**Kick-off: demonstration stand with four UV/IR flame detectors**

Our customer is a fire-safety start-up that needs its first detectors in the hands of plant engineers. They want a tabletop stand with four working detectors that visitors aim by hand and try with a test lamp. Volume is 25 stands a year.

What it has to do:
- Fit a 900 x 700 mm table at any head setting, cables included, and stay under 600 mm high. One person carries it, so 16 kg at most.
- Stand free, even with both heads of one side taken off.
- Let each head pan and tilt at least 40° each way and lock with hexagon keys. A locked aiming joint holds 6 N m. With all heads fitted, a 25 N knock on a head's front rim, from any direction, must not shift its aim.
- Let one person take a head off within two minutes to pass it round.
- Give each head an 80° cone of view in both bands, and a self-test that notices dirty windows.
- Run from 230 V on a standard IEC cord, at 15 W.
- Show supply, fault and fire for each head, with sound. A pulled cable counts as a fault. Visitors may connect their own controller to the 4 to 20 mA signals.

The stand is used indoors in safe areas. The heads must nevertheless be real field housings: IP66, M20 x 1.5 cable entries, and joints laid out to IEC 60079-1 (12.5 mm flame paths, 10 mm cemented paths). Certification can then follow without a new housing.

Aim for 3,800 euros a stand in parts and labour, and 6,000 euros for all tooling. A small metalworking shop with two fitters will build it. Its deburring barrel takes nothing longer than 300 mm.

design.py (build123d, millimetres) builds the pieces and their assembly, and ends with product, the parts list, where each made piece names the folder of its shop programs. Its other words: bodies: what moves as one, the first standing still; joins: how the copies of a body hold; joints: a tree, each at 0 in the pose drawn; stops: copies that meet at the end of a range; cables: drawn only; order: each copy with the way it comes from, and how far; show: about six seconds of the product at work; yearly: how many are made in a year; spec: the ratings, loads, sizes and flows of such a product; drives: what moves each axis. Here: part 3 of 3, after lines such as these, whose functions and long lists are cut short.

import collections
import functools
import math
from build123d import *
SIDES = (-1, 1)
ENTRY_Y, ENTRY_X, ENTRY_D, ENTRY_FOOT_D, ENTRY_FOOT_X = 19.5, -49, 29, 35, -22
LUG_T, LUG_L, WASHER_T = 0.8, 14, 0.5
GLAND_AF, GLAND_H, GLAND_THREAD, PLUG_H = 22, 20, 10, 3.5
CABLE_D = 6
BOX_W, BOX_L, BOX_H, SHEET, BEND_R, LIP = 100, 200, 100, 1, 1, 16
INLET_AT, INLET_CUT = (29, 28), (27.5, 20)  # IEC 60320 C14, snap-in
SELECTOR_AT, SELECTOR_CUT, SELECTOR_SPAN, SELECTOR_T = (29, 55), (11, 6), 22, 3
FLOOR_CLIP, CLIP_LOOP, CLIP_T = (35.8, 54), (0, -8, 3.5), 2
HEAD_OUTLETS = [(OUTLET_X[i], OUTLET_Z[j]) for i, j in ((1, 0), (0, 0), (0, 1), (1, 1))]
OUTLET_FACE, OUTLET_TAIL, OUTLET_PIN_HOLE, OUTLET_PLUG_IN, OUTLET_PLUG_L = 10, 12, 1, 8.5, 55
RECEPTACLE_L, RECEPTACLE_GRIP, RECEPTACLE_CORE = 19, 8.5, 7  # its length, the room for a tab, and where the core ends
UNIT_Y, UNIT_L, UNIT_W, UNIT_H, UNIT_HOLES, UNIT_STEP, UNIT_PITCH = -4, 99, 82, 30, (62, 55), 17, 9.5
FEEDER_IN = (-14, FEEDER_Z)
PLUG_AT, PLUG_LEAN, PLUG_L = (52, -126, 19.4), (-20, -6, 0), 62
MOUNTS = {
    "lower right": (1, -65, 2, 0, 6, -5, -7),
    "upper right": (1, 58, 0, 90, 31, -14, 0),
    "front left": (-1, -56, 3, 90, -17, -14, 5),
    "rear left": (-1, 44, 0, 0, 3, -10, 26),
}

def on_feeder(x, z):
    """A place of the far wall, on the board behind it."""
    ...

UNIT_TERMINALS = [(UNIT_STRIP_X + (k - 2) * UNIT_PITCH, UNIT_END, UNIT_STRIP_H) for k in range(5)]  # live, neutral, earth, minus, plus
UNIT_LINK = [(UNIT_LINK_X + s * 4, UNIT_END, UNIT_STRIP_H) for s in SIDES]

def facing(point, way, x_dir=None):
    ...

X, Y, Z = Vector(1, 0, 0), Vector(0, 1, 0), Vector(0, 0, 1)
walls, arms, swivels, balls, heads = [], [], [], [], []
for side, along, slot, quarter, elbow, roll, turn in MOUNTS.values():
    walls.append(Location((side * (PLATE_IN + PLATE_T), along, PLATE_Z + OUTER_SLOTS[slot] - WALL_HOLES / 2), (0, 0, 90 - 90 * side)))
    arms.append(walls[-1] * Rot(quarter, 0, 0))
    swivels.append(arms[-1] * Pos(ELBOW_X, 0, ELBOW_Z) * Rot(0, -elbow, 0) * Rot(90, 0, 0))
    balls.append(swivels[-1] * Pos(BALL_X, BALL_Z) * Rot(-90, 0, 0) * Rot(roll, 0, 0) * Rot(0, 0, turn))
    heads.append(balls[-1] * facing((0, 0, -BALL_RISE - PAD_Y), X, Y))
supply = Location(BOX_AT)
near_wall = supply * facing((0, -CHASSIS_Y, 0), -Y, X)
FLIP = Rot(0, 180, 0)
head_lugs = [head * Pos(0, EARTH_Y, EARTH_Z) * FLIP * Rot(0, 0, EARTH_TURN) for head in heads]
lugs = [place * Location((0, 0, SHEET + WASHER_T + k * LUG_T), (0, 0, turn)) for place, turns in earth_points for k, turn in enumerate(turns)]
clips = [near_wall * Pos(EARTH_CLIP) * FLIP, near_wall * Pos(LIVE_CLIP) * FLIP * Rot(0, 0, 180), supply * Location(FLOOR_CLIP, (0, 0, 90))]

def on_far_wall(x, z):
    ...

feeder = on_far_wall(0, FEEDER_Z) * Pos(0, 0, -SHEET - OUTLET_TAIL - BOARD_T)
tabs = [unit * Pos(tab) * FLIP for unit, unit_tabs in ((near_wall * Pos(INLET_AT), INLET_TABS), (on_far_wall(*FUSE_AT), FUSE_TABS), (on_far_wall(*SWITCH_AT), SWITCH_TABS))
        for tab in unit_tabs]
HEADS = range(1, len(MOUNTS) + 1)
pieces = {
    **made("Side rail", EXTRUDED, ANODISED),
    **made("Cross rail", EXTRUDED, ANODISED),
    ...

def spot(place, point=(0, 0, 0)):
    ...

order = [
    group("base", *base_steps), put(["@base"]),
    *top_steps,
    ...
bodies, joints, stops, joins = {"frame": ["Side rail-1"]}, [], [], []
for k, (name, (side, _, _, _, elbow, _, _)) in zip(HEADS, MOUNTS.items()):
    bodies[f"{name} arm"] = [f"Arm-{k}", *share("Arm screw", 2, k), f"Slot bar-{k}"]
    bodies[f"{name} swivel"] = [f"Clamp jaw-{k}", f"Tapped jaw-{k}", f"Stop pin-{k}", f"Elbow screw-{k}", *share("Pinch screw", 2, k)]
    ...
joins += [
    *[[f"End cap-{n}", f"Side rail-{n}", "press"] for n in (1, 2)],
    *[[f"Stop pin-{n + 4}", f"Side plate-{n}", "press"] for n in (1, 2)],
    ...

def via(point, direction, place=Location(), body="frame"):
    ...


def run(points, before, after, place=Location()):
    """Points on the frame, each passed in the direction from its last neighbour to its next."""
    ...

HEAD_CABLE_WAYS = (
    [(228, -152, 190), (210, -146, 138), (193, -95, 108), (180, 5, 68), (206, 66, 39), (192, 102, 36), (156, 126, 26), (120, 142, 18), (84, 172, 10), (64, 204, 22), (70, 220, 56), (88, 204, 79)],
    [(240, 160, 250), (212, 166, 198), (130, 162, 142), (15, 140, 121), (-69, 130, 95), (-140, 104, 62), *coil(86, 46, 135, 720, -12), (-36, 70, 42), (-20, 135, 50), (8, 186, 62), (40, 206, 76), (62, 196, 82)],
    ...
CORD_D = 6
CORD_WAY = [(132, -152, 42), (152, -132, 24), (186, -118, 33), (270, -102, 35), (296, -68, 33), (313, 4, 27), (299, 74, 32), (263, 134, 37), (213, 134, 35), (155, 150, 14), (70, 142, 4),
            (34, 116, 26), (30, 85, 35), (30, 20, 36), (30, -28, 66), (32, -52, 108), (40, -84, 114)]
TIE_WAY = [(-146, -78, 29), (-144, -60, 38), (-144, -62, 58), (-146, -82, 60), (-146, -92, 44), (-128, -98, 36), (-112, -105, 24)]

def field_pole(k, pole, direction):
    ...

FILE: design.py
def head_cable(k):
    """Seven cores: earth, 24 V, 0 V, the relays' common, alarm, healthy and 4 to 20 mA, from the head's terminal plug to its plug on the box."""
    head, body = heads[k - 1], f"{list(MOUNTS)[k - 1]} head"
    inside = [field_pole(k, 4, Z), via((-3, 2, -30), (-1, 1, 0), head, body), via((-13, 14, -14), (-0.3, 0.4, 1), head, body),
              *[via((x, ENTRY_Y, 0), -X, head, body) for x in (ENTRY_X + 18, ENTRY_X - (GLAND_H + 2 if k > 1 else 4))]]
    plug_end = OUTLET_FACE - SHEET + OUTLET_PLUG_L - OUTLET_PLUG_IN
    end = [via((0, 0, plug_end + out), -Z, on_far_wall(*HEAD_OUTLETS[k - 1])) for out in (12, -19)]
    return {"d": CABLE_D, "finish": "black rubber", "through": inside + run(HEAD_CABLE_WAYS[k - 1], inside[-1][1], end[0][1]) + end}


def earth_lead(k):
    head, body = heads[k - 1], f"{list(MOUNTS)[k - 1]} head"
    return {"d": 1.8, "finish": "green plastic", "through": [via((0, LUG_L, 2), Y, head_lugs[k - 1], body), via((19, -14, -22), (-0.2, 1, -1), head, body),
                                                             via((6, -13, -26), (-1, -0.3, 0.3), head, body), field_pole(k, 0, -Z)]}


def wire(colour, start, *points, end, d=2):
    """A single core of 0.75 mm2 inside the supply box; its ends are places that face along it, and at a tab it runs through the receptacle's sleeve."""
    stations = lambda place: (RECEPTACLE_CORE, RECEPTACLE_L) if place in tabs else (0,)
    first = [via((0, 0, z), Z, start) for z in stations(start)]
    last = [via((0, 0, z), -Z, end) for z in stations(end)[::-1]]
    return {"d": d, "finish": f"{colour} plastic", "through": [*first, *run([spot(place) for place in points], first[-1][1], last[0][1]), *last]}


def in_box(*points):
    return [supply * Pos(point) for point in points]


def in_clip(n, side):
    """Both mouths of a clip's loop, in which two wires lie side by side."""
    return [clips[n] * Pos(0, 0, SHEET) * Pos(CLIP_LOOP) * Pos(x, side * LIVE_D / 2) for x in (-5, 5)]


LIVE_D = 2.4  # the live wires have double insulation
live, neutral, earth, minus, plus, *link = in_box(*[(x, UNIT_Y + y, SHEET + z) for x, y, z in UNIT_TERMINALS + UNIT_LINK])
inlet_live, inlet_neutral, inlet_earth, fuse_in, fuse_out, switch_in, switch_out = tabs
on_bond, to_unit, to_feeder, to_cover, on_cover = [lug * facing((0, LUG_L, 2), Y) for lug in lugs]
feed = [feeder * Pos(on_feeder(*FEEDER_IN)) * Pos(pole * 3.96, 0, -9) * FLIP for pole in (-1, 0, 1)]  # plus, minus and earth in one keyed plug
cord_ends = [via((*INLET_AT, 41), Z, near_wall), via((0, 0, PLUG_L), -Z, Location(PLUG_AT, PLUG_LEAN))]

# Mains 230 V, 0.1 A: plug, cord, C14 inlet; live through the T2A fuse and the switch to the supply unit; earth to a screw of its own in the chassis.
# The live wires run on the floor, clipped at both ends, and end in insulated receptacles below the feeder board.
# From a stud in the floor earth leads go to the unit, to the feeder board for the heads, and a long one to the cover. The unit's 0 V is earthed.
# 24 V, 2.2 A from the supply unit to the feeder board, which fuses each head at 0.3 A, shows its state through light pipes, sounds alarm and fault, and brings the loops out.
# In each head 24 V, 0.1 A reaches the power board by its cable: volt-free alarm and healthy contacts, 4 to 20 mA loop, and the 5 V rail.
# 5 V, 60 mA runs by the stacked headers to the processor board and on to the sensor board: IR sensor, lamps, and 325 V, 0.3 mA for the UV tube and its test lamp.
# There is no motor, brake, encoder or fan; the mains switch turns everything off.
cables = [
    *[head_cable(k) for k in HEADS],
    *[earth_lead(k) for k in HEADS],
    {"d": CORD_D, "finish": "black rubber", "through": [cord_ends[0], *run(CORD_WAY, cord_ends[0][1], cord_ends[1][1]), cord_ends[1]]},
    {"d": 2, "finish": "white plastic", "through": [via((-146, -92, 38), (0, 0.6, -1)), *run(TIE_WAY, (-146, -92, 38), (-104, -106, 2)), via((-104, -106, 2), -Z)]},  # tie round the coil
    wire("brown", inlet_live, *in_box((12, -58, 34), (-6, -76, 58), (-4, -92, 71)), *in_clip(1, 1), *in_box((34, -88, 72), (43, -70, 46), (42.6, -58, 14), (42.6, -40, 4.5), (42.6, 30, 4.5)),
         *in_clip(2, 1), *in_box((42, 70, 12), (41, 62, 22), (37, 51, 21)), end=fuse_in, d=LIVE_D),
    wire("brown", fuse_out, *in_box((20, 51, 18), (7, 56, 18)), end=switch_in, d=LIVE_D),
    wire("brown", switch_out, *in_box((2, 60, 12), (20, 66, 8), (36, 74, 5)), *in_clip(2, -1)[::-1], *in_box((45, 30, 4.5), (45, -40, 4.5), (45, -60, 14), (45, -73, 47), (35, -89, 75)),
         *in_clip(1, -1)[::-1], *in_box((-8, -91, 73), (-26, -62, 52)), end=live, d=LIVE_D),
    wire("blue", inlet_neutral, *in_box((30, -57, 30), (4, -60, 40), (-18, -52, 44)), end=neutral),
    wire("green", inlet_earth, *in_box((24, -58, 22), (10, -66, 12), (-6, -90, 11)), end=on_bond),
    wire("green", to_unit, *in_box((-3, -64, 12), (-10, -56, 30)), end=earth),
    wire("green", to_feeder, *in_box((-44, -60, 14), (-40, -44, 44), (-30, 30, 50), (-20, 58, 64)), end=feed[2]),
    wire("green", to_cover, *in_box((-24, -91, 22), (-22, -93, 66)), *in_clip(0, 0)[::-1], *in_box((22, -86, 86), (10, -50, 90), (-30, -20, 80), (-34, 30, 70), (-10, 20, 90), (18, 10, 94)), end=on_cover),
    wire("green", minus, *in_box((-6, -47, 32), (-13, -47, 32)), end=earth),
    *[wire("grey", near_wall * Pos(SELECTOR_AT) * Pos(s * 4, 0, -SHEET - 14) * FLIP, *in_box((26 + s * 4, -58, 50)), end=tab) for s, tab in zip(SIDES, link)],
    wire("red", plus, *in_box((5, -28, 46), (-8, 46, 62)), end=feed[0]),
    wire("black", minus, *in_box((-5, -28, 42), (-13, 46, 60)), end=feed[1]),
]

show = [
    {"light": True, "seconds": 0.3},
    {"move": {"lower right slide": 30, "upper right slide": 10, "front left slide": -8, "rear left slide": 40}, "seconds": 0.9},
    {"move": {"lower right elbow": -40, "upper right elbow": -50, "front left elbow": 40, "rear left elbow": 30}, "seconds": 1.1},
    {"move": {"lower right ball.turn": -55, "upper right ball.turn": -45, "front left ball.turn": 45, "rear left ball.turn": -40}, "seconds": 1.1},
    {"move": {"lower right elbow": 20, "lower right ball.turn": 30, "upper right elbow": -15, "upper right ball.turn": 30,
              "front left elbow": 10, "front left ball.turn": -30, "rear left elbow": 0, "rear left ball.turn": -10}, "seconds": 1.3},
    {"move": {"lower right ball.tilt": -12, "lower right ball.lean": 8, "upper right ball.tilt": -18, "upper right ball.lean": 8,
              "front left ball.tilt": -18, "front left ball.lean": -8, "rear left ball.tilt": 8, "rear left ball.lean": 15}, "seconds": 0.8},
    {"move": {f"{name} {axis}": 0 for name in MOUNTS for axis in ("slide", "elbow", "ball.turn", "ball.tilt", "ball.lean")}, "seconds": 1.1},
]

product = {
    "name": "Demonstration stand with four UV/IR flame detectors",
    "yearly": 25,
    "pieces": pieces,
    "bodies": bodies,
    "joins": joins,
    "joints": joints,
    "stops": stops,
    "drives": [],  # every axis is set by hand and clamped
    "cables": cables,
    "order": order,
    "show": show,
    "spec": {
        "grams": 14200,
        "volts": 230, "watts": 15,
        "loads": [{"joint": f"{name} elbow", "newton_metres": 6} for name in MOUNTS],
    },
}
